**Kick-off: tethered crawler for cleaning air ducts**

Duct cleaning contractors need a crawler robot that brushes rectangular air-conditioning ducts from inside while an operator drives it by live video. Today they cut extra openings to reach the long runs. We are a small robotics workshop and plan 200 a year. It is a mid-priced professional tool, so cost matters but doesn't rule. There is no budget for die-casting or injection tools; one small, simple mould is acceptable.

**Use**
- Ducts 250 to 300 mm high and 300 to 500 mm wide, in several passes if needed. Floor, ceiling and sides must all be brushed.
- Loosened dust must leave through the contractor's vacuum hose, 38 mm bore.
- The operator must see ahead and behind.
- Travel at 5 m/min, over sheet-metal seams 4 mm high.
- Pull 30 N of hose and tether drag on a dusty steel floor while brushing with 10 N.
- Air up to 30 °C, plant switched off.

**Limits**
- Hard parts no wider than 200 mm; bristles may be wider.
- No more than 10 kg, so that one person can lift it into a duct.
- Supply 24 V through our 8 mm tether, 15 A at most; 170 W with all drives at their rating.
- Protection IP54.

**Abuse**
- Hauled back by its tether with 150 N.
- Knocked sideways with 100 N at the cleaning head or at the tail.
- A snagged head must not wreck its drive.
- The stop button must cut all drives but leave picture and light on.

# The design

## What the duct asks for

The brushes must work from the floor to 300 mm, yet the machine must pass a 250 mm duct. So the brushes have to move up and down. The loads are 10 N of brush pressure, 30 N of drag, 150 N of hauling and 100 N knocks.

Grip is the hard one. Without ballast the crawler has about 7.7 kg and weighs 75.5 N. Brushing the floor lifts it by 10 N, and at friction 0.42 the rest pulls only 0.42 × 65.5 = 27.5 N. Two steel blocks therefore add 1.1 kg. At 8.8 kg the crawler weighs 86 N, so 76 N is left to pull with.

## Choices that set the layout

| Question | Chosen | Alternative | Why the alternative loses |
|---|---|---|---|
| Running gear | Two belts, each with its own motor | Four wheels, front pair driven | With the mass about 47 mm behind the front contact and 10 N lifting the head, the front pair carries about 42 N and pulls 18 N at friction 0.42. Belts use all 76 N and pull 32 N |
| Brush height | Arm hinged at the nose | Fixed brush | One that reaches 300 mm doesn't fit a 250 mm duct without heavy bending |
| Lift drive | Motor below, spur gears to the arm | Motor on the arm's pivot | The two track gearboxes leave 32 mm between them; a third, 28 mm thick, leaves 4 mm for the arm |
| Brush drive | Motor in the arm, mitre gears to a cross shaft | Motor lying between the brushes | It is 81 mm long, so the unbrushed stripe grows from 50 mm to over 81 mm |

The body is 100 mm wide over two 6 mm walls. Each track runs between a wall and a 5 mm side plate. The plates measure 161 mm across. Upright rollers in their top edges bring the width to 176 mm and roll along the duct's sides.

## Tracks

A 24 V worm gearmotor gives 2 N m at 36 rpm. With 20 teeth of 8 mm the belt runs at 36 × 0.16 = 5.8 m/min. Each track can pull 2 / 0.0255 = 78 N, so grip sets the limit, not the motor. The worms also act as brakes.

The sprocket is carried by the motor shaft at one end and by a bearing on a stub axle in the side plate at the other. The road rollers are 22 mm across, which keeps the machine low but bends an 8M belt tightly. I therefore specify a belt with high-flex fabric cords and treat it as a wearing part. A jack screw outside the sealed body tensions each belt.

## Arm and its overload

The pivot stands 95 mm above the floor and the brush shaft 149 mm from it. With brushes of 114 mm radius, 10° below level to 75° above covers the floor up to 95 + 144 + 114 = 353 mm. The bristles meet the floor at 7° above level; the travel below that is for pressure and wear.

The level arm needs 10 N × 0.149 m plus about 1.8 kg × 9.81 × 0.11 m = 3.4 N m. The lift motor's 3.8 N m through 18:32 teeth gives about 6 N m after losses, at 12°/s; its current limit of 0.26 A holds it to 4.5 N m. The worm holds the arm without power.

A tolerance ring in the arm gear slips at 5.5 to 6.7 N m, or at most 45 N at the brush shaft. One that slips at 12 N m would put 12 × 18 / 32 = 6.8 N m on the lift motor's worm gearbox, which is rated 3.8 N m. Each ring is slipped once with a torque wrench before the lift drive is closed. The teeth then carry up to 6.7 / 0.016 = 420 N, about 130 MPa at the pinion's root, which hardened and tempered 42CrMo4 takes, as it yields above 650 MPa.

A 100 N side knock puts 15 N m on the pivot. Across bushes about 25 mm apart that is 600 N each, or 18 MPa on bronze.

## Brushes

The drive gives 1.6 N m at 400 rpm, which is 14 N at the bristle tips. Each core holds 112 tufts. Their lean grows toward the outside, so the fan reaches the duct's sides, about 370 mm across in all.

The drive loses about 40 W at its rating. The motor sits in heat paste in a finned aluminium arm. At an estimated 0.066 m² and 20 W/m²K the skin runs 30 K above the air. A thermistor stops the brushes at 110 °C in the winding.

## Dust and sealing

A 70 × 22 mm inlet in the belly leads through a curved duct of 33 mm end bore to the hose. A rubber skirt, open only ahead, hangs to 0.5 mm above the floor and makes the air sweep the space between the tracks.

The floor lies on solid silicone; cowl and lid lie on soft sponge, since the apron's lower corners have no screws. Shafts pass lip seals.

## Keeping the tail down

The head overhangs the front rollers, so the tail needs weight. The rear wall is steel: about 0.65 kg, against 0.23 kg in aluminium. It also holds the tow eye. The ballast sits inside the track loops, just behind their middle: a steel block of 80 × 45 × 20 mm, 0.56 kg, screwed to the inside of each side plate.

## Materials and processes for 200 a year

| Pieces | Material | Process | What it asks of the shape |
|---|---|---|---|
| Walls, side plates, brackets | Aluminium | Laser, drill jig; walls also milled | Flat outlines, edge holes |
| Floor plate, skirt clamp | Stainless 304 | Laser | Flat |
| Cowl, lid | Aluminium 5052 | Laser; the cowl's apron rolled | One bend |
| Tension slides | Stainless 304 | Laser, bend, mill | One bent tab |
| Nose, gear case, lift housing and cover, arm root, brush head | Aluminium 6061 | Milling | Corners that take a cutter |
| Rear wall | Steel S235 | Milling | Plain block |
| Ballast blocks | Steel S235 | Sawing, drilling | 45 × 20 mm flat bar |
| Sprockets, rollers, arm tube and base, caps, spigot | Aluminium 6061 | Turning, some milling | Seats reached from the ends |
| Axles, pins, spacers, brush shaft | Stainless 303 | Turning | From bar |
| Lift gears | 42CrMo4 | Turning, hobbing | Run-out for the hob |
| Brush cores, wall rollers | Acetal | Turning; cores drilled | Round blanks |
| Suction duct | PA12 | Powder printing | Free curves, no tool |
| Skirt | EPDM | Two-plate mould | Draft, flat parting face |
| Gaskets | Silicone, sponge | Laser | Flat sheet |

Bought: gearmotors, brush motor and driver, belts, mitre gears, bearings, seals, cameras, lamps, connectors, hose and tufts.

## Leads across a moving arm

Only the brush motor's lead crosses a moving joint. It is a flat 12 × 2.5 mm cable that stands as an arch in the arm's plane, clamped at the arm and plugged into the cowl. The tether's pull goes through a lanyard to the tow eye, so its plug stays slack. The stop loop drops the motor relay; cameras and lamps have their own fuse ahead of it.

## Building and servicing it

1. Fit nose, duct and rear wall to the floor plate.
2. Build up the left wall with its motor and the lift drive, and fit it; then the right wall.
3. Fit slides, wheels and belts, then the side plates with their ballast; tension the belts.
4. Close the cowl; add arm, head and brushes.
5. Fit the board and close the lid.

Nine screws free the lid above the board. A belt comes off once its side plate and corner rollers are out.

## Check against the brief

- **Duct height 250 to 300 mm:** met; bristles reach 353 mm, and their top is at 228 mm when they just touch the floor.
- **All surfaces brushed:** to be tested. The gearbox leaves a 50 mm stripe, so a second, offset pass is needed. A 300 mm duct leaves 62 mm each side for it. A 500 mm duct is wider than the fan and needs passes along both sides.
- **Dust removal:** missed at the edges. The skirt is 96 mm wide inside, and the wall rollers keep it 40 mm from the duct's side. Dust on that strip stays behind. A slanting row of soft bristles ahead of each track must sweep it in between the tracks; how clean they sweep, how much they drag and how much weight they take off the tracks have to be measured.
- **View:** still open ahead, to be tested astern. Astern the trailing hose and tether hide part of the picture; ahead, the lowered brushes hide much of it, so the arm goes up for driving. That doesn't help while the floor is brushed: the front camera must move to where it sees past the brushes, or the buyer must say whether the 50 mm gap between them shows enough.
- **Speed:** met, 5.8 m/min against 5.
- **Seams of 4 mm:** met by 1.1 mm with a new tread; the lowest hard parts, roller flanges and duct screws, are then 5.1 mm up. The margin shrinks as the rubber wears, so a belt must be changed before 1.1 mm of tread is gone.
- **Pull of 30 N:** to be tested. With the ballast it is 0.42 × 76 = 32 N while brushing the floor. The friction must be measured: below 30 / 76 = 0.39 the pull falls short and calls for more ballast or a tread that grips better, and at 0.34 even the full 10 kg pulls only 0.34 × (98 - 10) = 30 N, with nothing left for the bristle rows. Once the 2 N in hand are used up, the rows ask for about 0.24 kg more ballast for each newton that they drag and 0.1 kg for each that they carry.
- **Width:** met, 176 mm of the 200 allowed.
- **Hose and tooling:** met; the spigot is 38.4 mm across for the 38 mm hose, and the skirt needs the one mould.
- **Mass:** about 8.8 kg by estimate with the ballast, which leaves 1.2 kg for the bristle rows and any ballast they ask for; to be weighed.
- **Supply:** the 15 A are met, with peaks below 14 A. The 170 W aren't shown: 6.5 A for the drives and 0.6 A for the rest make 24 × 7.1 = 170 W, right on the limit. The current has to be measured, and the voltage that the tether leaves; if the power is higher, the brush drive's rating must come down.
- **IP54, 30 °C air, stop circuit:** to be tested.
- **Hauling at 150 N:** the eye is rated 700 N and the tether's clamp 500 N; the lanyard's ends and the tether itself are to be tested.
- **Side knocks:** the pivot's bushes hold, at 18 MPa where sintered bronze takes about 55 MPa at rest; the lift drive's mounting is to be tested. At the tail, 100 N acts 25 mm above a 5 mm plate edge and puts about 1 kN, or 200 MPa, in one M3 screw; its tightening is to be worked out for that, then tested.
- **Snagged head:** slips at no more than 6.7 N m by design. That puts 6.7 × 18 / 32 = 3.8 N m on a worm gearbox rated 3.8 N m, which leaves no margin; its maker must be asked for a peak rating. The ring's wear is to be tested: it must still hold the 3.4 N m of the level arm, and once it slips below the 4.5 N m of the current limit, the motor grinds it at every stall. A snagged brush is held to 3 N m by the current limit and switched off after 10 s; whether its gearbox and mitre gears take that and the rotor's jolt has to be worked out.
- **Belt life on 22 mm rollers:** to be tested.
- **Cost:** not costed; parts and work have to be priced for 200 a year before release.

## Still open

The model that follows doesn't have these yet, and they hold up its release:
- bristle rows ahead of the tracks, with any further ballast that the measured friction and the rows' drag and load ask for
- a clear view ahead while the floor is brushed

design.py (build123d, millimetres) builds the pieces and their assembly, and ends with product, the parts list, where each made piece names the folder of its shop programs. Its other words: bodies: what moves as one, the first standing still; joins: how the copies of a body hold; joints: a tree, each at 0 in the pose drawn; couples: gears, screws, belts and cables; rolls: how it runs on the floor; cables: drawn only; order: each copy with the way it comes from, and how far; show: about six seconds of the product at work; along: threaded on before the wire is fixed; yearly: how many are made in a year; spec: the ratings, loads, sizes and flows of such a product; drives: what moves each axis; tools: tool points with their payload. Part 1 of 3:

FILE: design.py
"""Tethered duct cleaning crawler: two tracks, a lifting arm and twin brushes on one cross shaft.

x runs across the body, forward is -y. Flat pieces that stand along the body are drawn in (y, z) and extruded along x.
"""

import math
from collections import namedtuple
from functools import cache
from itertools import groupby

from build123d import *


SIDES = (1, -1)
UP, DOWN, AHEAD, ASTERN, RIGHT, LEFT = (0, 0, 1), (0, 0, -1), (0, -1, 0), (0, 1, 0), (1, 0, 0), (-1, 0, 0)
ON_BASE = (Align.CENTER, Align.CENTER, Align.MIN)
HANGING = (Align.CENTER, Align.CENTER, Align.MAX)

# Metric fasteners
PITCH = {3: 0.5, 4: 0.7, 5: 0.8, 6: 1}
CLEARANCE = {3: 3.4, 4: 4.5, 5: 5.5}
SUNK_HEAD = {3: 6.72, 4: 8.96, 5: 11.2}  # ISO 10642
BUTTON_HEAD = {3: (5.7, 1.65), 4: (7.6, 2.2), 5: (9.5, 2.75)}  # ISO 7380
CAP_HEAD = {3: 5.5, 4: 7, 5: 8.5}  # ISO 4762
HEX_KEY = {3: 2, 4: 2.5, 5: 3}
lead_in, ring_lead_in = 0.3, 0.8
grip, pivot_grip, bearing_grip = 0.02, 0.04, 0.01  # the interference of a pressed pin, of the arm's pivot pin and of a ball bearing
bush_grip, journal_play = 0.03, 0.03  # ISO 2795 bushes come oversize and close to H7 in an H7 seat; their play comes off the pin

# Body. It is shut against dust and wash water: floor, cowl and lid lie on gaskets, each camera has an O-ring, and the tensioners stay outside.
# The walls' ends are bedded on flange sealant; the screws, stays, switches and tow eye that pass into it go in with thread sealant
body_half = 44
wall_t = 6
wall_out = body_half + wall_t
floor_t = 2.5
deck_z = 12.5
gasket_t, gasket_squeeze = 1, 0.2  # silicone on the floor
sill_z = deck_z + gasket_t - gasket_squeeze
wall_top = 119
wall_front, wall_chin = -121.5, -91.5
brow_z = 71.5
lift_sole, sealant_bed = 74.5, 0.3  # the stays place the lift drive, and neutral silicone fills the gap between its sole and the brow
brow_top = lift_sole - sealant_bed
shoulder_r = 11
nose_y, nose_back = -93, -77
nose_web, nose_channel = 8, 38
floor_front, floor_ear_r = -89, 4.7
rear_y, rear_t = 123, 12
rear_in = rear_y - rear_t
nose_joint_y, rear_joint_y = -83, rear_y - rear_t / 2
wall_screws = [(nose_joint_y, 35), (nose_joint_y, 68.5), (rear_joint_y, 48), (rear_joint_y, 110)]
wall_dowels = [(nose_joint_y, 45), (rear_joint_y, 68)]
wall_mid = body_half + wall_t / 2
floor_screws_y = (-60, -20, 20, 43, 103)  # clear of the rollers and the skirt
nose_floor_x, rear_floor_x = 30, 13.5
seam_y, seam_gap = -14, 0.5  # between the cowl and the lid
cowl_screws_y, lid_screws_y = (-90, -56, -20), (-8, 48, 104)
seam_rail, seam_screw_at = (2 * body_half - 1, 20, 8), (16, 5)
lid_t = 1.5
sponge_t, sponge_squeeze = 1.5, 0.5  # closed-cell sponge under cowl and lid, soft enough for the free corners of the apron to close it
apron_z = 72
lid_under = wall_top + sponge_t - sponge_squeeze
lid_top = lid_under + lid_t
lid_bend_y = wall_front + shoulder_r
slot_half, slot_end = 11.5, -92
gasket_window_y = -56
vent_xy, lid_port_d = (8, 98), 12.2  # M12 vent
arm_socket_y, arm_socket_back = -37, 13  # M16 socket for the brush motor's lead
boot_size, boot_from, boot_lean = (16, 6.5, 12), 13, 30  # the plug's moulded cord grip leans toward the arm

# Cameras and lamps, all on M16 x 1 barrels; the lamps go in with thread sealant, which also locks them
barrel_d, barrel_pitch = 16, 1
lamp_d, lamp_h, lamp_barrel = 21, 9, 10
front_lamp, front_camera_z = (30, 57), 26
rear_lamp, rear_camera_z = (27, 27), 24
bezel_d, bezel_h, bezel_floor = 27, 3.5, 1.5
camera_d, camera_h, camera_barrel, camera_thread = 19, 3, 26, 19
camera_shank, camera_ring, camera_groove = 4.5, (16, 1.5), (18.4, 2)  # under the bezel, an O-ring on the plain shank is squeezed by a fifth

# Tracks: fabric-cord belt 648-8M-20 under a grooved rubber tread
track_x = 62.5
belt_w, belt_pitch, belt_teeth = 20, 8, 81
belt_tip, belt_root, belt_back = 4.1, 0.7, 1.5  # from the pitch line
belt_tooth_r, belt_root_r = 2.5, 0.8
tread_t, groove_w, groove_deep, groove_r, teeth_per_lug = 4, 5, 2.5, 2, 3
drive_y, drive_z = -103, 95
sprocket_teeth = 20
sprocket_r = sprocket_teeth * belt_pitch / math.tau
sprocket_d, sprocket_flange_d = 49.5, 53
sprocket_groove_r, sprocket_groove_deep, sprocket_flank, sprocket_tip_r = 2.7, 3.5, 11, 0.85  # the 8M groove: round floor, flanks that open by so many degrees, rounded tips
sprocket_dish_d, sprocket_screw_at, sprocket_turn = 40, 7, 7.5
wheel_w, flange_t, flange_flare = 24, 1, 0.3  # ISO 13050: 22 between the flanges for a belt of 20
wheel_in = track_x - wheel_w / 2
roller_d, roller_flange_d = 22, 31
idler_d, idler_flange_d = 40, 49
road_pitch = 84
road_z = roller_d / 2 + belt_tip + belt_back + tread_t
support_y, idler_z = 22, 95
idler_travel = (-6, 5)
axle_d, axle_play, axle_collar_d, axle_pilot = 8, 0.02, 10.5, 1.5
wheel_bearing = (8, 16, 5)  # 688-2RS
bearing_recess, wheel_bore = 0.7, 14
plate_in, plate_t = 75.5, 5
plate_out, plate_mid = plate_in + plate_t, plate_in + plate_t / 2
plate_top, plate_ledge, plate_rear = 113.5, 101, 150
plate_window = (72.5, 47.5, 11, 22)  # middle, width, height
plate_slot_end = 123
ballast_size, ballast_yz = (80, 45, 20), (23, 62.5)  # flat bar inside the track loop, clear of the rollers, the stays' screws and the idler's travel
ballast_screws = [(ballast_yz[0] + s * 25, ballast_yz[1]) for s in SIDES]
wall_roller_d, wall_roller_h, wall_rollers_y, wall_roller_z = 20, 6.5, (-57, 55), 107.4
bush_d, bush_h, bush_flange = 5, 4.2, (8, 0.8)
bracket_t, bracket_front, bracket_screw_y = 6, 79, 83
post_y, post_w, post_top = 142, 16, 122.5
slide_front, slide_w, slide_t, slide_r, slide_play = -45, 18, 3, 7, 0.15  # the long slide lies in a blind recess, and keeps the idler square while the jack screw draws it back
slide_bend, slide_bend_r, slide_tab, jack_at, jack_l = 34.5, 3, 12, 7.5, 20  # its tab reaches round the rear wall, which the jack screw bears on
bolt_head, bolt_l, bolt_room = (9, 1.5), 8, (10, 1.8)  # the ultra-low head of the bolt that clamps the axle to the slide runs in a blind groove

# Worm gearmotor, frame 4058
worm_box, worm_nose, worm_corner_r = (58, 40, 28), 17, 6
worm_can_d, worm_can_l = 28, 57
worm_holes = [(u, v) for u in (-10, 30) for v in (-14, 14)]
worm_pilot_d, motor_shaft_d, motor_flat, worm_shaft_l = 14, 8, 3, 22

# Lift drive
arm_angle, arm_low, arm_high = 54, -10, 75  # the bristles meet the floor at 7 degrees; the rest is for pressure and wear
lift_module, lift_backlash = 1, 0.08
arm_teeth, idler_teeth, pinion_teeth = 32, 26, 18
train_angles = (-8, -36, -80)  # from each gear to the next
gear_w, gear_x, pinion_hub = 10, 0.5, (15, 7.5)
housing_half, well_half, cutter_r = 15.5, 11, 5.5
case_x, case_front, case_rear, case_brow = -3, nose_y + nose_web + cutter_r, -18, -86  # the gear case's back wall lies between case_x and 0
pivot_d, pivot_l, pivot_bush, idler_pin_d, idler_pin_l, idler_bush_d = 8, 30, (10, 4.5, 15), 6, 18, 8
hub_r, hub_w, neck_h, well_r, case_gap = 19.5, 19.8, 26, 20.5, (1, 0.4)  # the arm's root clears the gear case by case_gap, round it and beside it
boss_d, pivot_seal, pivot_ring = 18, (24, 3), (15, 1.5)  # lip seal and O-ring; the O-ring pushes the root against the right bush, and is then squeezed by a fifth
boss_cut = boss_d - 0.04  # its hard coat and the pressed pin swell the boss to size
tolerance_ring = (20, 8)  # tolerance ring in the arm gear: it slips at 5.5 to 6.7 N m, before a knock on the arm can overload the worm
switch_d, switch_l, switch_x, switch_angle, switch_gap, switch_face = 5, 22, -7.1, 13, 0.8, 33
magnet, switch_lead = (3, 2), 8  # a switch trips as the magnet's edge arrives, switch_lead degrees before its middle
case_screws, cover_screws = [(-79, 114), (-87, 78.5), (-73, 53)], [(-64, 112), (-45, 93), (-36, 25)]
case_dowels, stays = [(-79, 108), (-36, 66)], [(-70, 66), (-25, 66)]
stay_d, stay_pilot = 12, (8, 5.5)
foot_screws_y, deck_screws = (-44, -26), [(0, -73)]

# Arm, measured along it from the pivot
arm_length = 149
tube_d, tube_bore, tube_seat_d = 46, 42.1, 43
base_from, base_t, tube_from, neck_end, neck_screw_n, base_screw_at = 30, 8, 31, 31.5, 7, 35
motor_face, bulkhead_t = 120, 4
brush_gearbox, brush_motor, brush_cap_l = (42, 39), (40, 36), 6  # two-stage planetary gearbox, high-torque brushless motor, its Hall sensors
brush_pilot_d, brush_motor_pcd, brush_motor_shaft_l, brush_shoulder = 22, 32, 20, (10, 2.5)
# The drive loses 40 W at its rating. The gearbox lies in the tube and the motor in the base's cup, each on heat paste, as the cup does in the tube;
# the fins stand in the brushes' draught, and their sides are cut off to pass between the bristles
cup_bore, cup_end = 40.2, 80
fin_d, fin_w, fin_t, fin_gap, fin_count, collar_from, collar_t = 66, 47, 1.5, 3, 14, 45, 5
arm_lead, arm_lead_at = (12, 2.5), 42  # flat, so that it bends only in the arm's plane
notch_w, notch_r, grommet_squeeze = 16, 3, 0.1
clamp_size, clamp_n, clamp_screw_x, clamp_squeeze = (29, 8, 8), 27.5, 11, 0.5  # the lead's cord grip
head_flange, head_screw_at = (34, 5), (10, 26)
head_half, head_bore, head_throat = 17.5, 29, 27.5
mitre_module, mitre_teeth, mitre_face, mitre_back, mitre_front, mitre_hub_d, mitre_screw_at = 1.25, 20, 6, 24, 9, 20, 21
key_w, key_l, key_deep, key_at = 3, 12, (1.8, 1.4), 17  # DIN 6885 A, in shaft and hub; key_at is measured from the gears' apex
head_bearing, head_bearing_x = (10, 19, 5), 25  # 6800-2RS
cap_play, end_play = 0.01, 0.2  # the inner rings are pressed on first and the caps' H7 seats slide over them; the gears' thrust seats the right one, and the left one floats
head_seal = (10, 17, 3)
cap_d, cap_t, cap_boss_d, cap_end, cap_screw = 46, 4, 27, 35, 13.8
shaft_d, shaft_end_d, shaft_collar_d, shaft_half = 10, 9.95, 12, 80.2  # the end washer seats on the shaft, 0.2 off the core
shaft_seat_d = shaft_d + 0.005  # k5 for the bearings
cross_pin, cross_pin_x = (5, 18), 51.5

# Brushes
core_d, core_from, core_to, core_chamfer = 64, 25, 86, 8
core_hollow_d, core_hollow_to, core_recess, core_washer_t = 38, 48, (16, 6), 2
tuft_rows, tuft_first, tuft_pitch = 16, 31.5, 8.5
side_leans, slant_lean, splay_lean, end_lean = (0, 2.5, 6, 10), 19, 30, 50  # ring by ring, so that the fan leaves no stripe on the floor
tuft_d, tuft_root, tuft_squeeze, filament_d = 4.5, 9, 0.09, 0.8
brush_r, end_tuft_l = 114, 120

# Suction path
inlet_y, inlet_size = 67, (70, 22)
duct_d, duct_bore, duct_end, duct_flange = 38, 33, 119, (86, 36, 6)
duct_nose, duct_ring, duct_ring_y, duct_groove = (40.8, 11), (38, 2), 115.5, (38.2, 2.7)  # the O-ring is squeezed by a fifth
duct_screws = [(x, inlet_y + y) for x in (-39, 39) for y in (-13, 13)]
skirt_front, skirt_rear, skirt_r, skirt_foot = 48, 93, 8, 15  # open only ahead, so the air sweeps all the floor between the tracks
skirt_t, skirt_h, skirt_squeeze, skirt_clamp_t = 2, 9.5, 0.3, 1.5
spigot_z, spigot_seat_d, spigot_flange, spigot_l, spigot_pcd = 66, 41.4, (55, 3), 38, 48
hose_d, hose_root_d, hose_bore, hose_rib, hose_from, cuff_d, cuff_l = 50, 46, 38, 4, 131, 46, 30  # 38 mm vacuum hose
spigot_d, spigot_bead = 38.4, (39.6, 4)  # over the bore of the hose
hose_way = [(0, hose_from + cuff_l, spigot_z), (17, 201, 76), (58, 228, 90), (115, 241, 105), (175, 246, 111), (232, 250, 108), (278, 256, 96), (314, 266, 77), (348, 284, 48)]
tether_d, tether_off, tether_clip_at = 8, 30, 100
socket_xz, socket_d, tether_plug_l = (22, 103), 20, 40
eye_xz, eye_thread, eye_ring, eye_rise = (-12, 103), (6, 11), (22, 6), 15  # M6 tow eye
grip_at, grip_way, grip_l, grip_lug = (41, 208, 117), (-0.86, 0.51, -0.09), 14, 9  # the tether's pull leaves it here for the tow eye

# Controller board and the brush motor's driver
driver_size, driver_yz, driver_screws_y, driver_plug = (60, 40, 12), (14, 48), (-22, 22), (8, 10, 4)
driver_ports = {"motor": (-25, -8), "power": (-19.5, 12), "signal": (-8, 4)}
board_size, board_y, board_t = (86, 72), 42, 1.6
board_tongue = (-19, 12, 54)  # from, to, rear edge
board_holes = [(x, y) for x in (-39, 39) for y in (-32, 32)]
rail_size, rail_top, rail_screws_y, spacer_h = 10, 86, (-18, 18), 4
board_z = rail_top + spacer_h
Series = namedtuple("Series", "maker pitch depth height pin_hole", defaults=(0,))  # sizes when mated; those with a pin_hole carry the large currents and go in from the side
PLUG_SERIES = {"PH": Series("JST", 2, 4.5, 8), "XH": Series("JST", 2.5, 5.8, 9.8), "VH": Series("JST", 3.96, 15, 9, 1.7), "XT30": Series("Amass", 5, 24, 5.5, 1.9)}
Plug = namedtuple("Plug", "ref series pins x y turn", defaults=(0,))
plugs = {
    "Power plug": Plug("J1", "XT30", 2, 18, 20.5, 180),
    "Signal plug": Plug("J2", "PH", 8, 0, 22),
    "Right track plug": Plug("J3", "XH", 2, 35, -22),
    "Left track plug": Plug("J4", "XH", 2, -37.3, -22),
    "Lift plug": Plug("J5", "XH", 2, 21, -22),
    "Brush plug": Plug("J6", "VH", 2, 4.5, -21.5),
    "Brush signal plug": Plug("J7", "PH", 5, -7, -22),
    "Low limit plug": Plug("J8", "PH", 3, -13.8, -29.5),
    "High limit plug": Plug("J9", "PH", 3, -4.6, -29.5),
    "Front camera plug": Plug("J10", "PH", 4, -19.2, -22),
    "Rear camera plug": Plug("J11", "PH", 4, -27, 22),
    "Front right lamp plug": Plug("J12", "PH", 2, 12.8, -22),
    "Front left lamp plug": Plug("J13", "PH", 2, -28.5, -22),
    "Rear right lamp plug": Plug("J14", "PH", 2, -17.5, 22),
    "Rear left lamp plug": Plug("J15", "PH", 2, -36.5, 22),
}


# ---------------------------------------------------------------- geometry


def polar(r, angle, about=(0, 0)):
    return (about[0] + r * math.cos(math.radians(angle)), about[1] + r * math.sin(math.radians(angle)))


def on(point, way, ref=None):
    """A place at point whose z runs along way."""
    return Location(Plane(point, x_dir=ref, z_dir=way))


def across(side, x, y, z, ref=UP):
    """A place on one side of the body whose z points outward."""
    return on((side * x, y, z), (side, 0, 0), ref)


def flank(x):
    """The place of a piece that is drawn in (y, z)."""
    return Location(Plane.YZ.offset(x))


def belt_circles(tension_y):
    """Middle and pitch radius of the four corner wheels, in the order in which the belt passes them."""
    road_r = roller_d / 2 + belt_tip
    return [((drive_y, drive_z), sprocket_r), ((-road_pitch, road_z), road_r), ((road_pitch, road_z), road_r), ((tension_y, idler_z), idler_d / 2 + belt_tip)]


def belt_wraps(tension_y):
    """For each corner wheel: middle, pitch radius, the angles at which the belt meets and leaves it, and the free run that follows."""
    wheels, leaves, runs = belt_circles(tension_y), [], []
    for (a, ra), (b, rb) in zip(wheels, wheels[1:] + wheels[:1]):
        leaves.append(math.degrees(math.atan2(b[1] - a[1], b[0] - a[0]) - math.acos((ra - rb) / math.dist(a, b))))
        runs.append(math.sqrt(math.dist(a, b) ** 2 - (ra - rb) ** 2))
    return [(c, r, leaves[k - 1] % 360, leaves[k - 1] % 360 + (leaves[k] - leaves[k - 1]) % 360, runs[k]) for k, (c, r) in enumerate(wheels)]


def taut_idler_y():
    """Where the tension idler stands when the belt is taut."""
    y = road_pitch
    for _ in range(30):
        y += (belt_teeth * belt_pitch - sum(r * math.radians(b - a) + run for _, r, a, b, run in belt_wraps(y))) / 2
    return y


def along_belt(s, out=0):
    """The point that lies s along the pitch line from the top of the sprocket and out beyond it, and the angle of its normal."""
    wraps = belt_wraps(idler_y)
    s = (s + sprocket_r * math.radians(90 - wraps[0][2])) % (belt_teeth * belt_pitch)
    for centre, r, meets, leaves, run in wraps:
        arc = r * math.radians(leaves - meets)
        if s <= arc + run + 1e-6:
            angle = meets + math.degrees(min(s, arc) / r)
            return polar(max(s - arc, 0), angle + 90, polar(r + out, angle, centre)), angle
        s -= arc + run


idler_y = taut_idler_y()
top_run = belt_wraps(idler_y)[0][2]
top_touch = polar(sprocket_r - belt_tip - roller_d / 2, top_run, (drive_y, drive_z))
support_z = top_touch[1] - (support_y - top_touch[0]) / math.tan(math.radians(top_run))
roller_axes = [(-road_pitch, road_z), (0, road_z), (road_pitch, road_z), (support_y, support_z)]

lift_teeth = (arm_teeth, idler_teeth, idler_teeth, pinion_teeth)
lift_axes, lift_phases = [(drive_y, drive_z)], [180 - arm_angle]
for way, driven, driver in zip(train_angles, lift_teeth, lift_teeth[1:]):
    lift_axes.append(polar(lift_module * (driven + driver) / 2, way, lift_axes[-1]))
    lift_phases.append((way + 180 + (180 + (way - lift_phases[-1]) * driven) / driver) % (360 / driver))
lift_range = (arm_low - arm_angle, arm_high - arm_angle)
switch_angles = (-switch_angle, switch_angle)  # the low and the high switch, round the pivot
magnet_angles = [math.copysign(switch_angle + switch_lead, at) + end - 180 for at, end in zip(switch_angles, (arm_low, arm_high))]  # on the arm's root, so they hold after a slip
lift_motor_holes = [(lift_axes[3][0] + u, lift_axes[3][1] + v) for u, v in worm_holes]

arm_way = (0, *polar(1, 180 - arm_angle))
ARM = on((0, drive_y, drive_z), arm_way, RIGHT)
brush_axis = polar(arm_length, 180 - arm_angle, (drive_y, drive_z))
shaft_ref = (0, *polar(1, 180 / mitre_teeth - arm_angle))
sprocket_ref = (0, *polar(1, 90 + sprocket_turn))
DIAGONALS = (45, 135, 225, 315)


# ---------------------------------------------------------------- features

Drilling = namedtuple("Drilling", "at along d depth mouth tap tap_depth pitch ream", defaults=(0, 0, 0, 0, 0))


def plain(at, along, d, depth):
    return Drilling(at, along, d, depth)


def sunk(at, along, size, depth):
    """A clearance hole for a countersunk screw."""
    return Drilling(at, along, CLEARANCE[size], depth, SUNK_HEAD[size])


def tapped(at, along, size, length, pitch=None, through=False):
    pitch = pitch or PITCH[size]
    return Drilling(at, along, size - pitch, length + (0 if through else 2 * pitch), size + 2 * lead_in, size, length, pitch)


def reamed(at, along, d, depth):
    return Drilling(at, along, round(d - 0.2, 1), depth, d + 2 * lead_in, ream=d)


def drill(holes, blind=False):
    """Cuts the holes from the part that is being built; blind ones end in the drill's point."""
    for _, alike in groupby(holes, key=lambda h: h[2:]):
        alike = list(alike)
        h = alike[0]
        r = (h.ream or h.tap or h.d) / 2
        wall = [(h.mouth / 2, 0), (r, h.mouth / 2 - r)] if h.mouth else [(r, 0)]
        wall += [(r, h.tap_depth), (h.d / 2, h.tap_depth), (h.d / 2, h.depth)] if 0 < h.tap_depth < h.depth else [(r, h.depth)]
        point = h.depth + (0.3 * h.d if blind else 0)
        outline = Wire.make_polygon([(x, 0, z) for x, z in [(0, -0.3), (wall[0][0], -0.3), *wall, (0, point)]])
        with Locations(*[on(each.at, each.along) for each in alike]):
            add(Solid.revolve(Face(outline), 360, Axis.Z), mode=Mode.SUBTRACT)


def threads_of(holes):
    """The tapped holes of a bought unit, as the product lists them."""
    return [{"male": False, "d": h.tap, "pitch": h.pitch, "from": list(h.at), "to": list(Vector(h.at) + Vector(h.along) * h.tap_depth)} for h in holes if h.tap]


def rounded_outline(corners):
    """A sketch through (u, v) corners; a third number is the corner's radius."""
    with BuildSketch() as sketch:
        with BuildLine():
            Polyline(*[c[:2] for c in corners], close=True)
        make_face()
        for u, v, *radius in corners:
            if radius:
                fillet(sketch.vertices().sort_by_distance((u, v, 0))[0], radius[0])
    return sketch.sketch


def chamfered(profile):
    """(diameter, z) points of a turned profile; a third number is the corner's chamfer."""
    points, corners = [], [Vector(p[0] / 2, p[1]) for p in profile]
    for k, p in enumerate(profile):
        near = [corners[k] + (corners[j % len(profile)] - corners[k]).normalized() * p[2] for j in (k - 1, k + 1)] if len(p) > 2 else [corners[k]]
        points += [(round(2 * v.X, 4), round(v.Y, 4)) for v in near]
    return points


def half_section(profile):
    """The half section of a turned piece, ready to revolve about z."""
    return Face(Wire.make_polygon([(d / 2, 0, z) for d, z in chamfered(profile)]))


def turned(profile):
    with BuildPart() as part:
        revolve(half_section(profile), Axis.Z)
    return part.part


def ring(bore, outside, length, edge=0.2):
    return [(bore, 0, edge), (outside, 0, edge), (outside, length, edge), (bore, length, edge)]


def parted_ring(bore, outside, length, edge=0.2):
    """A ring that is finished as it is parted off, so only its front has chamfers."""
    return [(bore, 0), (outside, 0), (outside, length, edge), (bore, length, edge)]


def spur_outline(teeth):
    """Involute teeth, 20 degrees, the first one on +x."""
    pitch_r = lift_module * teeth / 2
    base_r, root_r, tip_r = pitch_r * math.cos(math.radians(20)), pitch_r - 1.25 * lift_module, pitch_r + lift_module
    involute = lambda r: math.tan(math.acos(min(base_r / r, 1))) - math.acos(min(base_r / r, 1))
    half = lambda r: math.degrees((math.pi * lift_module - 2 * lift_backlash) / (4 * pitch_r) + involute(pitch_r) - involute(r))
    radii = [max(base_r, root_r) + (tip_r - max(base_r, root_r)) * f for f in (0, 0.15, 0.4, 0.7, 1)]
    with BuildSketch() as sketch:
        with BuildLine():
            for mid in (k * 360 / teeth for k in range(teeth)):
                for hand in (-1, 1):
                    Spline(*[polar(r, mid + hand * half(r)) for r in radii])
                    if base_r > root_r:
                        Line(polar(root_r, mid + hand * half(base_r)), polar(base_r, mid + hand * half(base_r)))
                ThreePointArc(polar(tip_r, mid - half(tip_r)), polar(tip_r, mid), polar(tip_r, mid + half(tip_r)))
                ThreePointArc(polar(root_r, mid + half(radii[0])), polar(root_r, mid + 180 / teeth), polar(root_r, mid + 360 / teeth - half(radii[0])))
        make_face()
    return sketch.sketch


# ---------------------------------------------------------------- body


def wall_outline():
    return rounded_outline([(wall_chin, sill_z), (rear_y, sill_z), (rear_y, wall_top), (wall_front, wall_top, shoulder_r), (wall_front, brow_z), (wall_chin, brow_z, 4)])


def slide_recess():
    """Open at the wall's rear edge."""
    with BuildSketch() as recess:
        with Locations((idler_y + idler_travel[0] + slide_front - 1, idler_z)):
            RectangleRounded(rear_y - idler_y - slide_front + 2 * slide_w, slide_w + 2 * slide_play, slide_r, align=(Align.MIN, Align.CENTER))
    return recess.sketch


def bolt_groove():
    with BuildSketch() as groove:
        with Locations((idler_y + sum(idler_travel) / 2, idler_z)):
            SlotCenterToCenter(idler_travel[1] - idler_travel[0], bolt_room[0])
    return groove.sketch


wall_face_holes = [
    *[sunk((y, z, wall_t), DOWN, 4, wall_t) for y, z in wall_screws + [(drive_y + u, drive_z + v) for u, v in worm_holes]],
    *[sunk((board_y + y, rail_top - rail_size / 2, wall_t), DOWN, 3, wall_t) for y in rail_screws_y],
    *[reamed((y, z, wall_t), DOWN, 4.05, wall_t) for y, z in wall_dowels],
    reamed((drive_y, drive_z, wall_t), DOWN, worm_pilot_d, wall_t),
]
left_wall_holes = [
    *[reamed((y, z, wall_t), DOWN, stay_pilot[0], wall_t) for y, z in stays],
    *[sunk((driver_yz[0] + y, driver_yz[1], wall_t), DOWN, 3, wall_t) for y in driver_screws_y],
]
wall_axle_holes = [sunk((y, z, 0), UP, 5, wall_t) for y, z in roller_axes]
wall_edge_holes = [
    *[tapped((y, wall_top, wall_t / 2), AHEAD, 3, 7) for y in cowl_screws_y + lid_screws_y],
    tapped((wall_front, drive_z, wall_t / 2), RIGHT, 3, 7),
    *[tapped((y, sill_z, wall_t / 2), ASTERN, 3, 7) for y in floor_screws_y],
]


@cache
def make_right_wall():
    with BuildPart() as wall:
        extrude(wall_outline(), wall_t)
        with BuildSketch(Plane.XY.offset(wall_t)):
            with Locations(*roller_axes):
                Circle(axle_d / 2)
        extrude(amount=-axle_pilot, mode=Mode.SUBTRACT)
        extrude(Plane.XY.offset(wall_t) * slide_recess(), -slide_t, mode=Mode.SUBTRACT)
        extrude(Plane.XY.offset(wall_t - slide_t) * bolt_groove(), -bolt_room[1], mode=Mode.SUBTRACT)
        drill(wall_face_holes + wall_axle_holes)
        drill(wall_edge_holes, blind=True)
    return wall.part


def make_left_wall():
    with BuildPart() as wall:
        add(make_right_wall())
        drill(left_wall_holes)
        mirror(about=Plane.XY, mode=Mode.REPLACE)
    return wall.part


def joint_holes(joint_y):
    """Screw and dowel holes in both ends of the nose block or the rear wall."""
    return [
        *[tapped((s * body_half, y, z), (-s, 0, 0), 4, 7.5) for y, z in wall_screws if y == joint_y for s in SIDES],
        *[reamed((s * body_half, y, z), (-s, 0, 0), 4 - grip, 7.5) for y, z in wall_dowels if y == joint_y for s in SIDES],
    ]


def barrel_hole(x, y, z, along, depth):
    return tapped((x, y, z), along, barrel_d, depth, barrel_pitch, through=True)


nose_face_holes = [
    *[barrel_hole(s * front_lamp[0], nose_y, front_lamp[1], ASTERN, nose_back - nose_y) for s in SIDES],
    plain((0, nose_y, front_camera_z), ASTERN, barrel_d + 0.2, nose_web),
]
nose_groove = plain((0, nose_y, front_camera_z), ASTERN, *camera_groove)
nose_edge_holes = joint_holes(nose_joint_y) + [tapped((s * nose_floor_x, nose_joint_y, sill_z), UP, 3, 7) for s in SIDES]


def make_nose_block():
    foot = deck_z - floor_t
    with BuildPart() as nose:
        with BuildSketch(Plane.YZ):
            Polygon((nose_y, foot), (floor_front, foot), (floor_front, sill_z), (nose_back, sill_z), (nose_back, brow_top),
                    (wall_front, brow_top), (wall_front, brow_z), (nose_y, brow_z), align=None)
        extrude(amount=body_half, both=True)
        with Locations((0, nose_y + nose_web, sill_z)):
            Box(nose_channel, nose_back - nose_y, brow_top, align=(Align.CENTER, Align.MIN, Align.MIN), mode=Mode.SUBTRACT)
        drill(nose_face_holes + [nose_groove])
        drill(nose_edge_holes, blind=True)
    return nose.part


spigot_screws = [polar(spigot_pcd / 2, a, (0, spigot_z)) for a in DIAGONALS]
rear_face_holes = [
    *[barrel_hole(s * rear_lamp[0], rear_y, rear_lamp[1], AHEAD, rear_t) for s in SIDES],
    plain((0, rear_y, rear_camera_z), AHEAD, barrel_d + 0.2, rear_t),
    tapped((socket_xz[0], rear_y, socket_xz[1]), AHEAD, socket_d, rear_t, 1, through=True),
    tapped((eye_xz[0], rear_y, eye_xz[1]), AHEAD, eye_thread[0], rear_t, through=True),
]
rear_groove = plain((0, rear_y, rear_camera_z), AHEAD, *camera_groove)
rear_spigot_holes = [tapped((x, rear_y, z), AHEAD, 3, 8) for x, z in spigot_screws]
rear_edge_holes = [
    *joint_holes(rear_joint_y),
    *[tapped((s * rear_floor_x, rear_joint_y, sill_z), UP, 3, 7) for s in SIDES],
    tapped((0, rear_joint_y, wall_top), DOWN, 3, 7),
]


def make_rear_wall():
    with BuildPart() as wall:
        with Locations((0, rear_joint_y, sill_z)):
            Box(2 * body_half, rear_t, wall_top - sill_z, align=ON_BASE)
        drill(rear_face_holes + [rear_groove, Drilling((0, rear_in, spigot_z), ASTERN, spigot_seat_d, rear_t, spigot_seat_d + 2 * ring_lead_in)])
        drill(rear_spigot_holes + rear_edge_holes, blind=True)
    return wall.part


floor_screws = [
    *[(s * wall_mid, y) for s in SIDES for y in floor_screws_y],
    *[(s * nose_floor_x, nose_joint_y) for s in SIDES],
    *[(s * rear_floor_x, rear_joint_y) for s in SIDES],
]
foot_screws = [((well_half + case_x) / 2, y) for y in foot_screws_y]


def floor_outline():
    with BuildSketch() as outline:
        with Locations((0, (floor_front + rear_y) / 2)):
            RectangleRounded(2 * wall_out, rear_y - floor_front, 2)
        with Locations(*floor_screws[:2 * len(floor_screws_y)]):
            Circle(floor_ear_r)
        with Locations(*floor_screws):
            Circle(CLEARANCE[3] / 2, mode=Mode.SUBTRACT)
    return outline.sketch


def make_floor_plate():
    with BuildPart() as plate:
        with BuildSketch():
            add(floor_outline())
            with Locations((0, inlet_y)):
                SlotOverall(*inlet_size, mode=Mode.SUBTRACT)
            with Locations(*duct_screws):
                Circle(CLEARANCE[3] / 2, mode=Mode.SUBTRACT)
            with Locations(*foot_screws):
                Circle(CLEARANCE[4] / 2, mode=Mode.SUBTRACT)
        extrude(amount=floor_t)
    return plate.part


def make_floor_gasket():  # one closed frame under both walls, the nose and the rear wall
    with BuildPart() as gasket:
        with BuildSketch():
            add(floor_outline())
            with Locations((0, (nose_back + rear_in) / 2)):
                RectangleRounded(2 * body_half, rear_in - nose_back, 3, mode=Mode.SUBTRACT)
        extrude(amount=gasket_t)
    return gasket.part


seam_screws = [(s * seam_screw_at[0], seam_y + end * seam_screw_at[1]) for end in (-1, 1) for s in SIDES]
cowl_screws = [*[(s * wall_mid, y) for s in SIDES for y in cowl_screws_y], *deck_screws]
lid_screws = [*[(s * wall_mid, y) for s in SIDES for y in lid_screws_y], (0, rear_joint_y)]
cowl_r, cowl_end = shoulder_r + sponge_t - sponge_squeeze, seam_y - seam_gap / 2
apron_l, apron_screw_drop = lid_under - cowl_r - apron_z, wall_top - shoulder_r - drive_z  # down from the end of the bend


def bent_cover(t, r, start, end, screws):
    """The top and the apron of the cowl or the gasket, with the arm's slot and the screw holes; z = 0 is the underside."""
    with BuildPart() as cover:
        with BuildSketch(Plane.YZ):
            with BuildLine():
                Polyline((start, 0), (end, 0), (end, t), (start, t))
                CenterArc((start, -r), r + t, 90, 90)
                Polyline((start - r - t, -r), (start - r - t, -r - apron_l), (start - r, -r - apron_l), (start - r, -r))
                CenterArc((start, -r), r, 90, 90)
            make_face()
        extrude(amount=wall_out, both=True)
        with BuildSketch(Plane.XY.offset(t)):
            with Locations((0, slot_end)):
                RectangleRounded(2 * slot_half, 40, 2, align=(Align.CENTER, Align.MAX))
            with Locations(*screws):
                Circle(CLEARANCE[3] / 2)
        extrude(amount=-(t + r + apron_l), mode=Mode.SUBTRACT)
        drill([plain((s * wall_mid, start - r - t, -r - apron_screw_drop), ASTERN, CLEARANCE[3], t) for s in SIDES])
    return cover.part


arm_port_d = barrel_d + 0.2
cowl_form = (lid_t, cowl_r, lid_bend_y, cowl_end, cowl_screws + seam_screws[:2])
gasket_form = (sponge_t, shoulder_r, lid_bend_y, rear_y, cowl_screws + seam_screws + lid_screws)


def make_cowl():
    with BuildPart() as cowl:
        add(bent_cover(*cowl_form))
        with Locations((0, arm_socket_y, lid_t)):
            Hole(arm_port_d / 2, lid_t)
    return cowl.part


def make_lid():  # it lifts off the board wherever the arm stands
    with BuildPart() as lid:
        with BuildSketch():
            with Locations((0, rear_y)):
                Rectangle(2 * wall_out, rear_y - cowl_end - seam_gap, align=(Align.CENTER, Align.MAX))
            with Locations(*lid_screws, *seam_screws[2:]):
                Circle(CLEARANCE[3] / 2, mode=Mode.SUBTRACT)
            with Locations(vent_xy):
                Circle(lid_port_d / 2, mode=Mode.SUBTRACT)
        extrude(amount=lid_t)
    return lid.part


seam_rail_holes = [tapped((x, y - seam_y, 0), DOWN, 3, 4.8) for x, y in seam_screws]


def make_seam_rail():
    with BuildPart() as rail:
        Box(*seam_rail, align=HANGING)
        drill(seam_rail_holes, blind=True)
    return rail.part


def gasket_windows():
    with BuildSketch() as windows:
        for front, back in ((gasket_window_y, seam_y - seam_rail[1] / 2), (seam_y + seam_rail[1] / 2, rear_in)):
            with Locations((0, (front + back) / 2)):
                RectangleRounded(2 * body_half, back - front, 3)
    return windows.sketch


def make_lid_gasket():
    with BuildPart() as gasket:
        add(bent_cover(*gasket_form))
        extrude(gasket_windows(), sponge_t, mode=Mode.SUBTRACT)
    return gasket.part


bezel_profile = [(barrel_d + 0.2, 0), (bezel_d, 0), (bezel_d, bezel_h, 1.5), (camera_d + 0.2, bezel_h, 0.3), (camera_d + 0.2, bezel_floor), (barrel_d + 0.2, bezel_floor)]


def make_camera_bezel():
    return turned(bezel_profile)


rail_holes = [
    *[tapped((rail_size / 2, y, 0), LEFT, 3, rail_size, through=True) for y in rail_screws_y],
    *[tapped((0, y, rail_size / 2), DOWN, 3, rail_size, through=True) for x, y in board_holes if x > 0],
]


def make_board_rail():
    with BuildPart() as rail:
        Box(rail_size, board_size[1], rail_size)
        drill(rail_holes)
    return rail.part


def make_controller_board():
    with BuildPart() as board:
        with BuildSketch() as outline:
            Rectangle(*board_size)
            with Locations((board_tongue[0], 0)):
                Rectangle(board_tongue[1] - board_tongue[0], board_tongue[2], align=(Align.MIN, Align.MIN))
            fillet(outline.vertices(), 2)
            with Locations(*board_holes):
                Circle(3.2 / 2, mode=Mode.SUBTRACT)
            for plug in plugs.values():
                if (series := PLUG_SERIES[plug.series]).pin_hole:
                    with Locations((plug.x, plug.y)), GridLocations(series.pitch, 0, plug.pins, 1):
                        Circle(series.pin_hole / 2, mode=Mode.SUBTRACT)
        extrude(amount=board_t)
    return board.part


# ---------------------------------------------------------------- suction path

# Sections of the duct from the floor to the rear wall: y, z, tilt, width, depth
duct_rows = [(inlet_y, sill_z, 0, *inlet_size), (inlet_y, 24, 0, 64, 22), (69, 42, 20, 50, 25), (78, 58, 50, 38, 30), (93, 65, 80, duct_bore, duct_bore), (106, spigot_z, 90, duct_bore, duct_bore)]
groove_from, groove_to = (duct_ring_y + s * duct_groove[1] / 2 for s in (-1, 1))
duct_nose_profile = [(duct_d - 1, duct_end - duct_nose[1]), (duct_nose[0], duct_end - duct_nose[1], 1), (duct_nose[0], groove_from), (duct_groove[0], groove_from),
                     (duct_groove[0], groove_to), (duct_nose[0], groove_to), (duct_nose[0], duct_end, 0.6), (duct_d - 1, duct_end)]


def duct_footprint():
    with BuildSketch() as footprint:
        with Locations((0, inlet_y)):
            RectangleRounded(*duct_flange[:2], 4)
        with Locations(*duct_screws):
            Circle(2, mode=Mode.SUBTRACT)  # M3 heat-set inserts
    return footprint.sketch


def make_suction_duct():
    wall = duct_d - duct_bore
    with BuildPart() as duct:
        for grow, mode in ((wall, Mode.ADD), (0, Mode.SUBTRACT)):
            for y, z, tilt, width, depth in duct_rows:
                with BuildSketch(Plane((0, y, z), x_dir=RIGHT, z_dir=(0, *polar(1, 90 - tilt)))):
                    Ellipse((width + grow) / 2, (depth + grow) / 2)
            loft(mode=mode)
            with Locations(on((0, duct_rows[-1][0], spigot_z), ASTERN, RIGHT)):
                Cylinder((duct_bore + grow) / 2, duct_end - duct_rows[-1][0], align=ON_BASE, mode=mode)
            if grow:
                extrude(Plane.XY.offset(sill_z) * duct_footprint(), duct_flange[2])
                with Locations(on((0, 0, spigot_z), ASTERN, RIGHT)):
                    add(turned(duct_nose_profile))
    return duct.part


def make_duct_gasket():
    with BuildPart() as gasket:
        extrude(duct_footprint(), gasket_t)
        with BuildSketch():
            with Locations((0, inlet_y)):
                SlotOverall(*inlet_size)
        extrude(amount=gasket_t, mode=Mode.SUBTRACT)
    return gasket.part


def skirt_band(inside_from, inside_to):
    """The U between two distances from the skirt's outside."""
    with BuildSketch() as band:
        for inset, mode in ((inside_from, Mode.ADD), (inside_to, Mode.SUBTRACT)):
            with Locations((0, skirt_rear - inset)):
                RectangleRounded(2 * (wall_out - inset), skirt_rear, max(skirt_r - inset, 2), align=(Align.CENTER, Align.MAX), mode=mode)
        with Locations((0, skirt_front)):
            Rectangle(4 * wall_out, skirt_rear, align=(Align.CENTER, Align.MAX), mode=Mode.SUBTRACT)
    return band.sketch


skirt_holes = [plain((x, y, 0), DOWN, CLEARANCE[3], skirt_t) for x, y in duct_screws]
skirt_clamp_z = deck_z - floor_t - skirt_t + skirt_squeeze - skirt_clamp_t


def make_suction_skirt():  # z = 0 is the floor plate's underside
    with BuildPart() as skirt:
        extrude(skirt_band(0, skirt_foot), -skirt_t)
        extrude(Plane.XY.offset(-skirt_t) * skirt_band(0, skirt_t), skirt_h - skirt_t, dir=DOWN, taper=3)
        drill(skirt_holes)
    return skirt.part


def make_skirt_clamp():
    with BuildPart() as clamp:
        with BuildSketch():
            add(skirt_band(skirt_t + 0.5, skirt_foot))
            with Locations(*duct_screws):
                Circle(CLEARANCE[3] / 2, mode=Mode.SUBTRACT)
        extrude(amount=skirt_clamp_t)
    return clamp.part


spigot_pilot = rear_y - duct_end - 1  # stays 1 clear of the duct
spigot_profile = [(duct_bore, -spigot_pilot, 0.3), (spigot_seat_d - 0.15, -spigot_pilot, 0.4), (spigot_seat_d - 0.15, 0), (spigot_flange[0], 0, 0.3), (spigot_flange[0], spigot_flange[1], 0.5),
                  (spigot_d, spigot_flange[1]), (spigot_d, spigot_l - spigot_bead[1]), (spigot_bead[0], spigot_l - spigot_bead[1]), (spigot_bead[0], spigot_l, 1.5), (duct_bore, spigot_l, 0.5)]
spigot_holes = [plain((*polar(spigot_pcd / 2, a), spigot_flange[1]), DOWN, CLEARANCE[3], spigot_flange[1]) for a in DIAGONALS]


def make_hose_spigot():
    with BuildPart() as spigot:
        revolve(half_section(spigot_profile), Axis.Z)
        drill(spigot_holes)
    return spigot.part


# ---------------------------------------------------------------- tracks

plate_corners = [(-93, 11.5, 4), (93, 11.5, 6), (98, 20), (109, 66, 25), (129, 82, 6), (plate_rear, 84, 4), (plate_rear, plate_ledge), (bracket_front, plate_ledge, 1), (bracket_front, plate_top),
                 (-119, plate_top, 14), (-119, 86, 12), (-102, 70, 8), (-100, 19, 4)]
plate_seat_holes = [reamed((drive_y, drive_z, plate_t), DOWN, axle_d, plate_t)]
plate_edge_holes = [
    *[tapped((y, wall_roller_z, plate_t / 2), AHEAD, 3, 8.5) for y in wall_rollers_y],
    *[tapped((y, plate_ledge, plate_t / 2), AHEAD, 3, 9.5) for y in (bracket_screw_y, post_y)],
]


def plate_outline():
    with BuildSketch() as outline:
        add(rounded_outline(plate_corners))
        with Locations(*[(y, wall_roller_z) for y in wall_rollers_y]):
            RectangleRounded(wall_roller_d + 2, wall_roller_d, 0.5, align=(Align.CENTER, Align.MIN), mode=Mode.SUBTRACT)
        with Locations(*roller_axes, *ballast_screws):
            Circle(CLEARANCE[5] / 2, mode=Mode.SUBTRACT)
        with Locations(plate_window[:2]):
            RectangleRounded(*plate_window[2:], 1.5, mode=Mode.SUBTRACT)
        slot_from = idler_y + idler_travel[0]
        with Locations(((slot_from + plate_slot_end) / 2, idler_z)):
            SlotCenterToCenter(plate_slot_end - slot_from, CLEARANCE[5], mode=Mode.SUBTRACT)
    return outline.sketch


def make_side_plate():
    with BuildPart() as plate:
        extrude(plate_outline(), plate_t)
        drill(plate_seat_holes)
        drill(plate_edge_holes, blind=True)
    return plate.part


ballast_holes = [tapped((y - ballast_yz[0], 0, ballast_size[2]), DOWN, 5, 9) for y, _ in ballast_screws]


def make_ballast_block():
    with BuildPart() as block:
        Box(*ballast_size, align=ON_BASE)
        drill(ballast_holes, blind=True)
    return block.part


bracket_holes = [plain((y, z, bracket_t / 2), AHEAD, CLEARANCE[3], z - plate_ledge) for y, z in ((bracket_screw_y, plate_top), (post_y, post_top))]


def bracket_outline():
    front, post = bracket_front + 1, post_y - post_w / 2
    return rounded_outline([(front, plate_ledge), (plate_rear, plate_ledge), (plate_rear, post_top, 1), (post, post_top, 1), (post - 3, plate_top, 3), (front, plate_top, 1)])


def make_rear_bracket():
    with BuildPart() as bracket:
        extrude(bracket_outline(), bracket_t)
        drill(bracket_holes)
    return bracket.part


wall_roller_profile = [(bush_d + 0.1, 0, 0.2), (wall_roller_d, 0, 1), (wall_roller_d, wall_roller_h, 1), (bush_flange[0] + 0.6, wall_roller_h, 0.3), (bush_flange[0] + 0.6, bush_h - 0.3), (bush_d + 0.1, bush_h - 0.3)]
roller_bush_profile = [(3.2, 0), (bush_d, 0, 0.2), (bush_d, bush_h), (bush_flange[0], bush_h), (bush_flange[0], bush_h + bush_flange[1]), (3.2, bush_h + bush_flange[1])]


def make_wall_roller():
    return turned(wall_roller_profile)


def make_roller_bush():
    return turned(roller_bush_profile)


wheel_seat = wheel_bearing[2] + bearing_recess + 0.05  # the sleeve, not the shoulders, spaces the bearings


def wheel_profile(tread_d, flange_d):
    """A flanged wheel with a 688 bearing seat in each end."""
    seat_d, seat = wheel_bearing[1] - bearing_grip, wheel_seat
    rim = flange_t - flange_flare
    return [(seat_d, 0, lead_in), (flange_d, 0, 0.2), (flange_d, rim), (tread_d, flange_t), (tread_d, wheel_w - flange_t), (flange_d, wheel_w - rim), (flange_d, wheel_w, 0.2),
            (seat_d, wheel_w, lead_in), (seat_d, wheel_w - seat), (wheel_bore, wheel_w - seat), (wheel_bore, seat), (seat_d, seat)]


def make_track_roller():
    return turned(wheel_profile(roller_d, roller_flange_d))


def make_tension_idler():
    return turned(wheel_profile(idler_d, idler_flange_d))


axle_collar = wheel_in + bearing_recess - wall_out
axle_l = plate_in - wall_out - 0.2  # short of the side plate, which clamps spacer, inner rings and sleeve
spacer_l, sleeve_l = plate_in - (wheel_in + wheel_w - bearing_recess), wheel_w - 2 * (bearing_recess + wheel_bearing[2])
axle_foot, axle_thread, journal_d = 0.1 - axle_pilot, 9.5, axle_d - axle_play
roller_axle_profile = [(5, axle_foot, 0.25), (journal_d, axle_foot, lead_in), (journal_d, 0), (axle_collar_d, 0), (axle_collar_d, axle_collar), (journal_d, axle_collar), (journal_d, axle_l, lead_in), (5, axle_l, 0.25),
                       (5, axle_l - axle_thread), (5 - PITCH[5], axle_l - axle_thread), (5 - PITCH[5], axle_foot + axle_thread), (5, axle_foot + axle_thread)]


def make_roller_axle():  # tapped M5 from both ends; the tension idlers run on it too
    return turned(roller_axle_profile)


tab_out = slide_bend + slide_bend_r + slide_t
slide_holes = [plain((0, 0, slide_t), DOWN, CLEARANCE[5], slide_t)]
slide_tab_holes = [tapped((tab_out, 0, -jack_at), LEFT, 4, slide_t, through=True)]


def make_tension_slide():  # its origin is the idler's axis on the recess's floor, and x runs astern
    tab_in, knee = tab_out - slide_t, (slide_bend, -slide_bend_r)
    with BuildPart() as slide:
        with BuildSketch(Plane.XZ):
            with BuildLine():
                Polyline((slide_bend, 0), (slide_front, 0), (slide_front, slide_t), (slide_bend, slide_t))
                CenterArc(knee, slide_bend_r + slide_t, 0, 90)
                Polyline((tab_out, -slide_bend_r), (tab_out, -slide_tab), (tab_in, -slide_tab), (tab_in, -slide_bend_r))
                CenterArc(knee, slide_bend_r, 0, 90)
            make_face()
        extrude(amount=slide_w / 2, both=True)
        fillet(slide.edges().filter_by(Axis.Z).group_by(Axis.X)[0], slide_r)
        fillet(slide.edges().filter_by(Axis.X).group_by(Axis.Z)[0], slide_t)
        drill([plain((0, 0, slide_t), DOWN, axle_d, axle_pilot), *slide_holes, *slide_tab_holes])
    return slide.part


axle_spacer_profile = parted_ring(axle_d + 0.1, axle_collar_d, spacer_l)
bearing_sleeve_profile = parted_ring(axle_d + 0.1, axle_collar_d, sleeve_l)


def make_axle_spacer():
    return turned(axle_spacer_profile)


def make_bearing_sleeve():  # between the inner rings
    return turned(bearing_sleeve_profile)


stub_collar = plate_in - (wheel_in + wheel_w - flange_t - 0.2)
stub_profile = [(5, -stub_collar - wheel_bearing[2], 0.25), (journal_d, -stub_collar - wheel_bearing[2], lead_in), (journal_d, -stub_collar), (axle_collar_d, -stub_collar), (axle_collar_d, 0),
                (journal_d, 0), (journal_d, plate_t - 0.2, lead_in), (5, plate_t - 0.2, 0.25)]


def make_stub_axle():  # tapped M5 right through
    return turned(stub_profile)


socket_bore, socket_flat, socket_pilot = motor_shaft_d + 0.04, motor_flat + 0.02, 5.9  # the D of a worm motor's shaft, broached from a pilot hole
socket_mouth = (socket_bore - socket_pilot) / 2 + lead_in


def shaft_socket():
    with BuildSketch() as socket:
        Circle(socket_bore / 2)
        with Locations((socket_flat, 0)):
            Rectangle(socket_bore, socket_bore, align=(Align.MIN, Align.CENTER), mode=Mode.SUBTRACT)
    return socket.sketch


sprocket_face = wheel_w - flange_t

sprocket_seat = sprocket_face - 0.2 - wheel_bearing[2]
sprocket_hub = sprocket_seat - 0.7
sprocket_profile = [(socket_pilot, 0, socket_mouth), (sprocket_d, 0, 0.5), (sprocket_d, sprocket_face), (sprocket_flange_d, sprocket_face), (sprocket_flange_d, wheel_w, 0.3), (sprocket_dish_d, wheel_w, 0.5),
                    (sprocket_dish_d, sprocket_face), (wheel_bearing[1] - bearing_grip, sprocket_face, lead_in), (wheel_bearing[1] - bearing_grip, sprocket_seat), (wheel_bore, sprocket_seat),
                    (wheel_bore, sprocket_hub), (socket_pilot, sprocket_hub)]
sprocket_root_r = sprocket_d / 2 - sprocket_groove_deep
sprocket_holes = [Drilling((sprocket_root_r + 1, 0, sprocket_screw_at), LEFT, 3.3, sprocket_root_r, 0, 4, sprocket_root_r, 0.7)]


def sprocket_outline():
    """The first groove lies on +x."""
    feet = [polar(sprocket_groove_r, s * (90 + sprocket_flank)) for s in SIDES]
    mouths = [polar(sprocket_groove_r, s * sprocket_flank, foot) for s, foot in zip(SIDES, feet)]
    with BuildSketch() as groove:
        with BuildLine():
            ThreePointArc(feet[0], (-sprocket_groove_r, 0), feet[1])
            Polyline(feet[0], *mouths, feet[1])
        make_face()
    with BuildSketch() as outline:
        Circle(sprocket_d / 2)
        with PolarLocations(sprocket_root_r + sprocket_groove_r, sprocket_teeth):
            add(groove.sketch, mode=Mode.SUBTRACT)
        fillet(outline.vertices().sort_by_distance((0, 0, 0))[-2 * sprocket_teeth:], sprocket_tip_r)
    return outline.sketch


def make_sprocket():
    with BuildPart() as sprocket:
        revolve(half_section(sprocket_profile), Axis.Z)
        with BuildSketch():
            Circle(sprocket_flange_d)
            add(sprocket_outline(), mode=Mode.SUBTRACT)
        extrude(amount=sprocket_face, mode=Mode.SUBTRACT)
        extrude(shaft_socket(), sprocket_hub, mode=Mode.SUBTRACT)
        drill(sprocket_holes)
    return sprocket.part


def belt_loop(out):
    """The face inside the line that runs out beyond the belt's pitch line."""
    arcs = [[polar(r + out, a, centre) for a in (meets, (meets + leaves) / 2, leaves)] for centre, r, meets, leaves, _ in belt_wraps(idler_y)]
    with BuildSketch() as loop:
        with BuildLine():
            for arc, following in zip(arcs, arcs[1:] + arcs[:1]):
                ThreePointArc(*arc)
                Line(arc[2], following[0])
        make_face()
    return loop.sketch


def belt_tooth():
    """An 8M tooth with its root fillets; the origin lies on the pitch line, and x points outward."""
    with BuildSketch() as tooth:
        Rectangle(belt_root, 2 * (belt_tooth_r + belt_root_r) + 0.5, align=(Align.MAX, Align.CENTER))
        with Locations((belt_tooth_r - belt_tip, 0)):
            Circle(belt_tooth_r)
        fillet([v for v in tooth.vertices() if math.isclose(v.X, -belt_root) and abs(v.Y) < belt_tooth_r], belt_root_r)
    return tooth.sketch


def make_track_belt():
    with BuildPart() as belt:
        with BuildSketch():
            add(belt_loop(belt_back))
            add(belt_loop(-belt_root), mode=Mode.SUBTRACT)
            with Locations(*[Location(*along_belt(k * belt_pitch + sprocket_r * math.radians(sprocket_turn))) for k in range(belt_teeth)]):
                add(belt_tooth())
        extrude(amount=belt_w / 2, both=True)
    return belt.part


def make_track_tread():
    grooves = [along_belt((k + 2.25) * belt_pitch, belt_back + tread_t) for k in range(0, belt_teeth, teeth_per_lug)]
    with BuildPart() as tread:
        with BuildSketch():
            add(belt_loop(belt_back + tread_t))
            add(belt_loop(belt_back), mode=Mode.SUBTRACT)
            with Locations(*[Location(point, angle) for point, angle in grooves]):
                with Locations((groove_deep, 0)):
                    RectangleRounded(4 * groove_deep, groove_w, groove_r, mode=Mode.SUBTRACT)
        extrude(amount=belt_w / 2, both=True)
    return tread.part


# ---------------------------------------------------------------- lift drive


case_chin = [(case_front, lift_sole, cutter_r), (case_front, 47, 4)]
case_foot = [(-64, 33.5, 6), (-52, 33.5, cutter_r), (-52, deck_z), (case_rear, deck_z)]
case_back = [(-32, 88, 8), (-58, wall_top, 4)]


def switch_flat(z):
    """The point at height z on the two faces that the switches' nuts bear on."""
    return (drive_y + (switch_face - abs(z - drive_z) * math.sin(math.radians(switch_angle))) / math.cos(math.radians(switch_angle)), z)


def lift_housing_outline():
    return rounded_outline([(wall_front, lift_sole), *case_chin, (-69, 38, 4), (case_rear, 38, 4), (case_rear, 73, 4), (*switch_flat(73), cutter_r), switch_flat(drive_z), switch_flat(wall_top), (wall_front, wall_top, shoulder_r)])


def gear_case_outline():
    """Its nose shrouds the arm gear, and the arm's neck swings round it."""
    with BuildSketch() as outline:
        add(rounded_outline([(drive_y, lift_sole), *case_chin, *case_foot, (case_rear, 77, 4), *case_back, (case_brow, wall_top), (case_brow, drive_z), lift_axes[0]]))
        with Locations(lift_axes[0]):
            Circle(well_r)
        fillet(outline.vertices().sort_by_distance((case_brow, drive_z + well_r / 2, 0))[0], cutter_r)
    return outline.sketch


def lift_cover_outline():
    return rounded_outline([(wall_front, lift_sole), *case_chin, *case_foot, (case_rear, 24, 4), (-12, 31, 4), (-12, 73, 4), *case_back, (wall_front, wall_top, shoulder_r)])


def arm_well():
    """The room of the arm's hub beside the gear case, open to the front and the top."""
    with BuildSketch() as well:
        with Locations(lift_axes[0]):
            Circle(well_r)
        with Locations((slot_end - 1, brow_z)):
            Rectangle(40, 60, align=(Align.MAX, Align.MIN))
    return well.sketch


def gear_room():
    with BuildSketch() as room:
        for centre, teeth in zip(lift_axes, lift_teeth):
            with Locations(centre):
                Circle(lift_module * (teeth / 2 + 1) + 0.6)
    return room.sketch


hub_room_d, hub_room_x = pinion_hub[0] + 3, gear_x - pinion_hub[1] - 1
housing_t, case_t = housing_half + case_x, well_half - case_x
housing_seats = [reamed((*lift_axes[0], -well_half), DOWN, pivot_bush[0], housing_half - well_half)]
housing_face_holes = [
    *[tapped((*centre, case_x), DOWN, 3, housing_t, through=True) for centre in case_screws],
    *[reamed((*centre, case_x), DOWN, 3.05, housing_t) for centre in case_dowels],
]
housing_stay_holes = [reamed((*centre, -housing_half), UP, stay_pilot[0], housing_t) for centre in stays]
housing_switch_holes = [tapped((*polar(switch_face, a, lift_axes[0]), switch_x), (*polar(-1, a), 0), switch_d, switch_face - well_r + 0.2, 0.5, through=True) for a in switch_angles]


def make_lift_housing():
    with BuildPart() as housing:
        extrude(Plane.XY.offset(-housing_half) * lift_housing_outline(), housing_t)
        extrude(arm_well(), -well_half, mode=Mode.SUBTRACT)
        with Locations(lift_axes[3]):
            Cylinder(hub_room_d / 2, -hub_room_x, align=HANGING, mode=Mode.SUBTRACT)
        drill(housing_seats + housing_face_holes + housing_stay_holes + housing_switch_holes)
    return housing.part


case_seats = [reamed((*lift_axes[0], case_x), UP, pivot_seal[0], -case_x), *[reamed((*centre, 0), DOWN, idler_pin_d, -case_x) for centre in lift_axes[1:3]]]
case_screw_holes = [plain((*centre, well_half), DOWN, CLEARANCE[3], case_t) for centre in case_screws]
case_cover_holes = [tapped((*centre, well_half), DOWN, 3, 7) for centre in cover_screws]
case_stay_holes = [tapped((*centre, case_x), UP, 5, case_t, through=True) for centre in stays]
case_dowel_holes = [reamed((*centre, case_x), UP, 3 - grip, 5.5) for centre in case_dowels]
case_edge_holes = [*[tapped((y, deck_z, x), ASTERN, 4, 9) for x, y in foot_screws], *[tapped((y, wall_top, x), AHEAD, 3, 7) for x, y in deck_screws]]


def make_gear_case():
    """With the cover and the housing, on joint sealant, it shuts the greased gears in; only the root's boss enters, through a lip seal."""
    with BuildPart() as case:
        extrude(Plane.XY.offset(case_x) * gear_case_outline(), case_t)
        extrude(gear_room(), well_half, mode=Mode.SUBTRACT)
        with Locations(lift_axes[3]):
            Cylinder(hub_room_d / 2, -case_x, align=HANGING, mode=Mode.SUBTRACT)
        drill(case_seats + case_screw_holes + case_stay_holes)
        drill(case_cover_holes + case_dowel_holes + case_edge_holes, blind=True)
    return case.part


stay_l = body_half - housing_half
stay_profile = [(5.3, -stay_pilot[1], 0.2), (stay_pilot[0] + grip, -stay_pilot[1], lead_in), (stay_pilot[0] + grip, 0), (stay_d, 0, 0.2), (stay_d, stay_l, 0.2),
                (stay_pilot[0] - journal_play, stay_l), (stay_pilot[0] - journal_play, stay_l + stay_pilot[1], lead_in), (5.3, stay_l + stay_pilot[1], 0.2)]


def make_lift_stay():
    """Two of them square the lift drive to the left wall, and take knocks on the arm into it."""
    return turned(stay_profile)


pivot_pin_profile = [(0, -pivot_l / 2), (pivot_d - journal_play, -pivot_l / 2, 0.5), (pivot_d - journal_play, -hub_w / 2), (pivot_d + pivot_grip, lead_in - hub_w / 2),
                     (pivot_d + pivot_grip, hub_w / 2 - lead_in), (pivot_d - journal_play, hub_w / 2), (pivot_d - journal_play, pivot_l / 2, 0.5), (0, pivot_l / 2)]
idler_pin_profile = [(0, case_x), (idler_pin_d + grip, case_x, lead_in), (idler_pin_d + grip, 0), (idler_pin_d - journal_play, lead_in), (idler_pin_d - journal_play, case_x + idler_pin_l, 0.5), (0, case_x + idler_pin_l)]


def make_pivot_pin():
    return turned(pivot_pin_profile)


def make_idler_pin():
    return turned(idler_pin_profile)


cover_t = housing_half - well_half
cover_seats = [reamed((*centre, 0), UP, d, cover_t) for centre, d in zip(lift_axes, (pivot_bush[0], idler_pin_d, idler_pin_d, worm_pilot_d))]
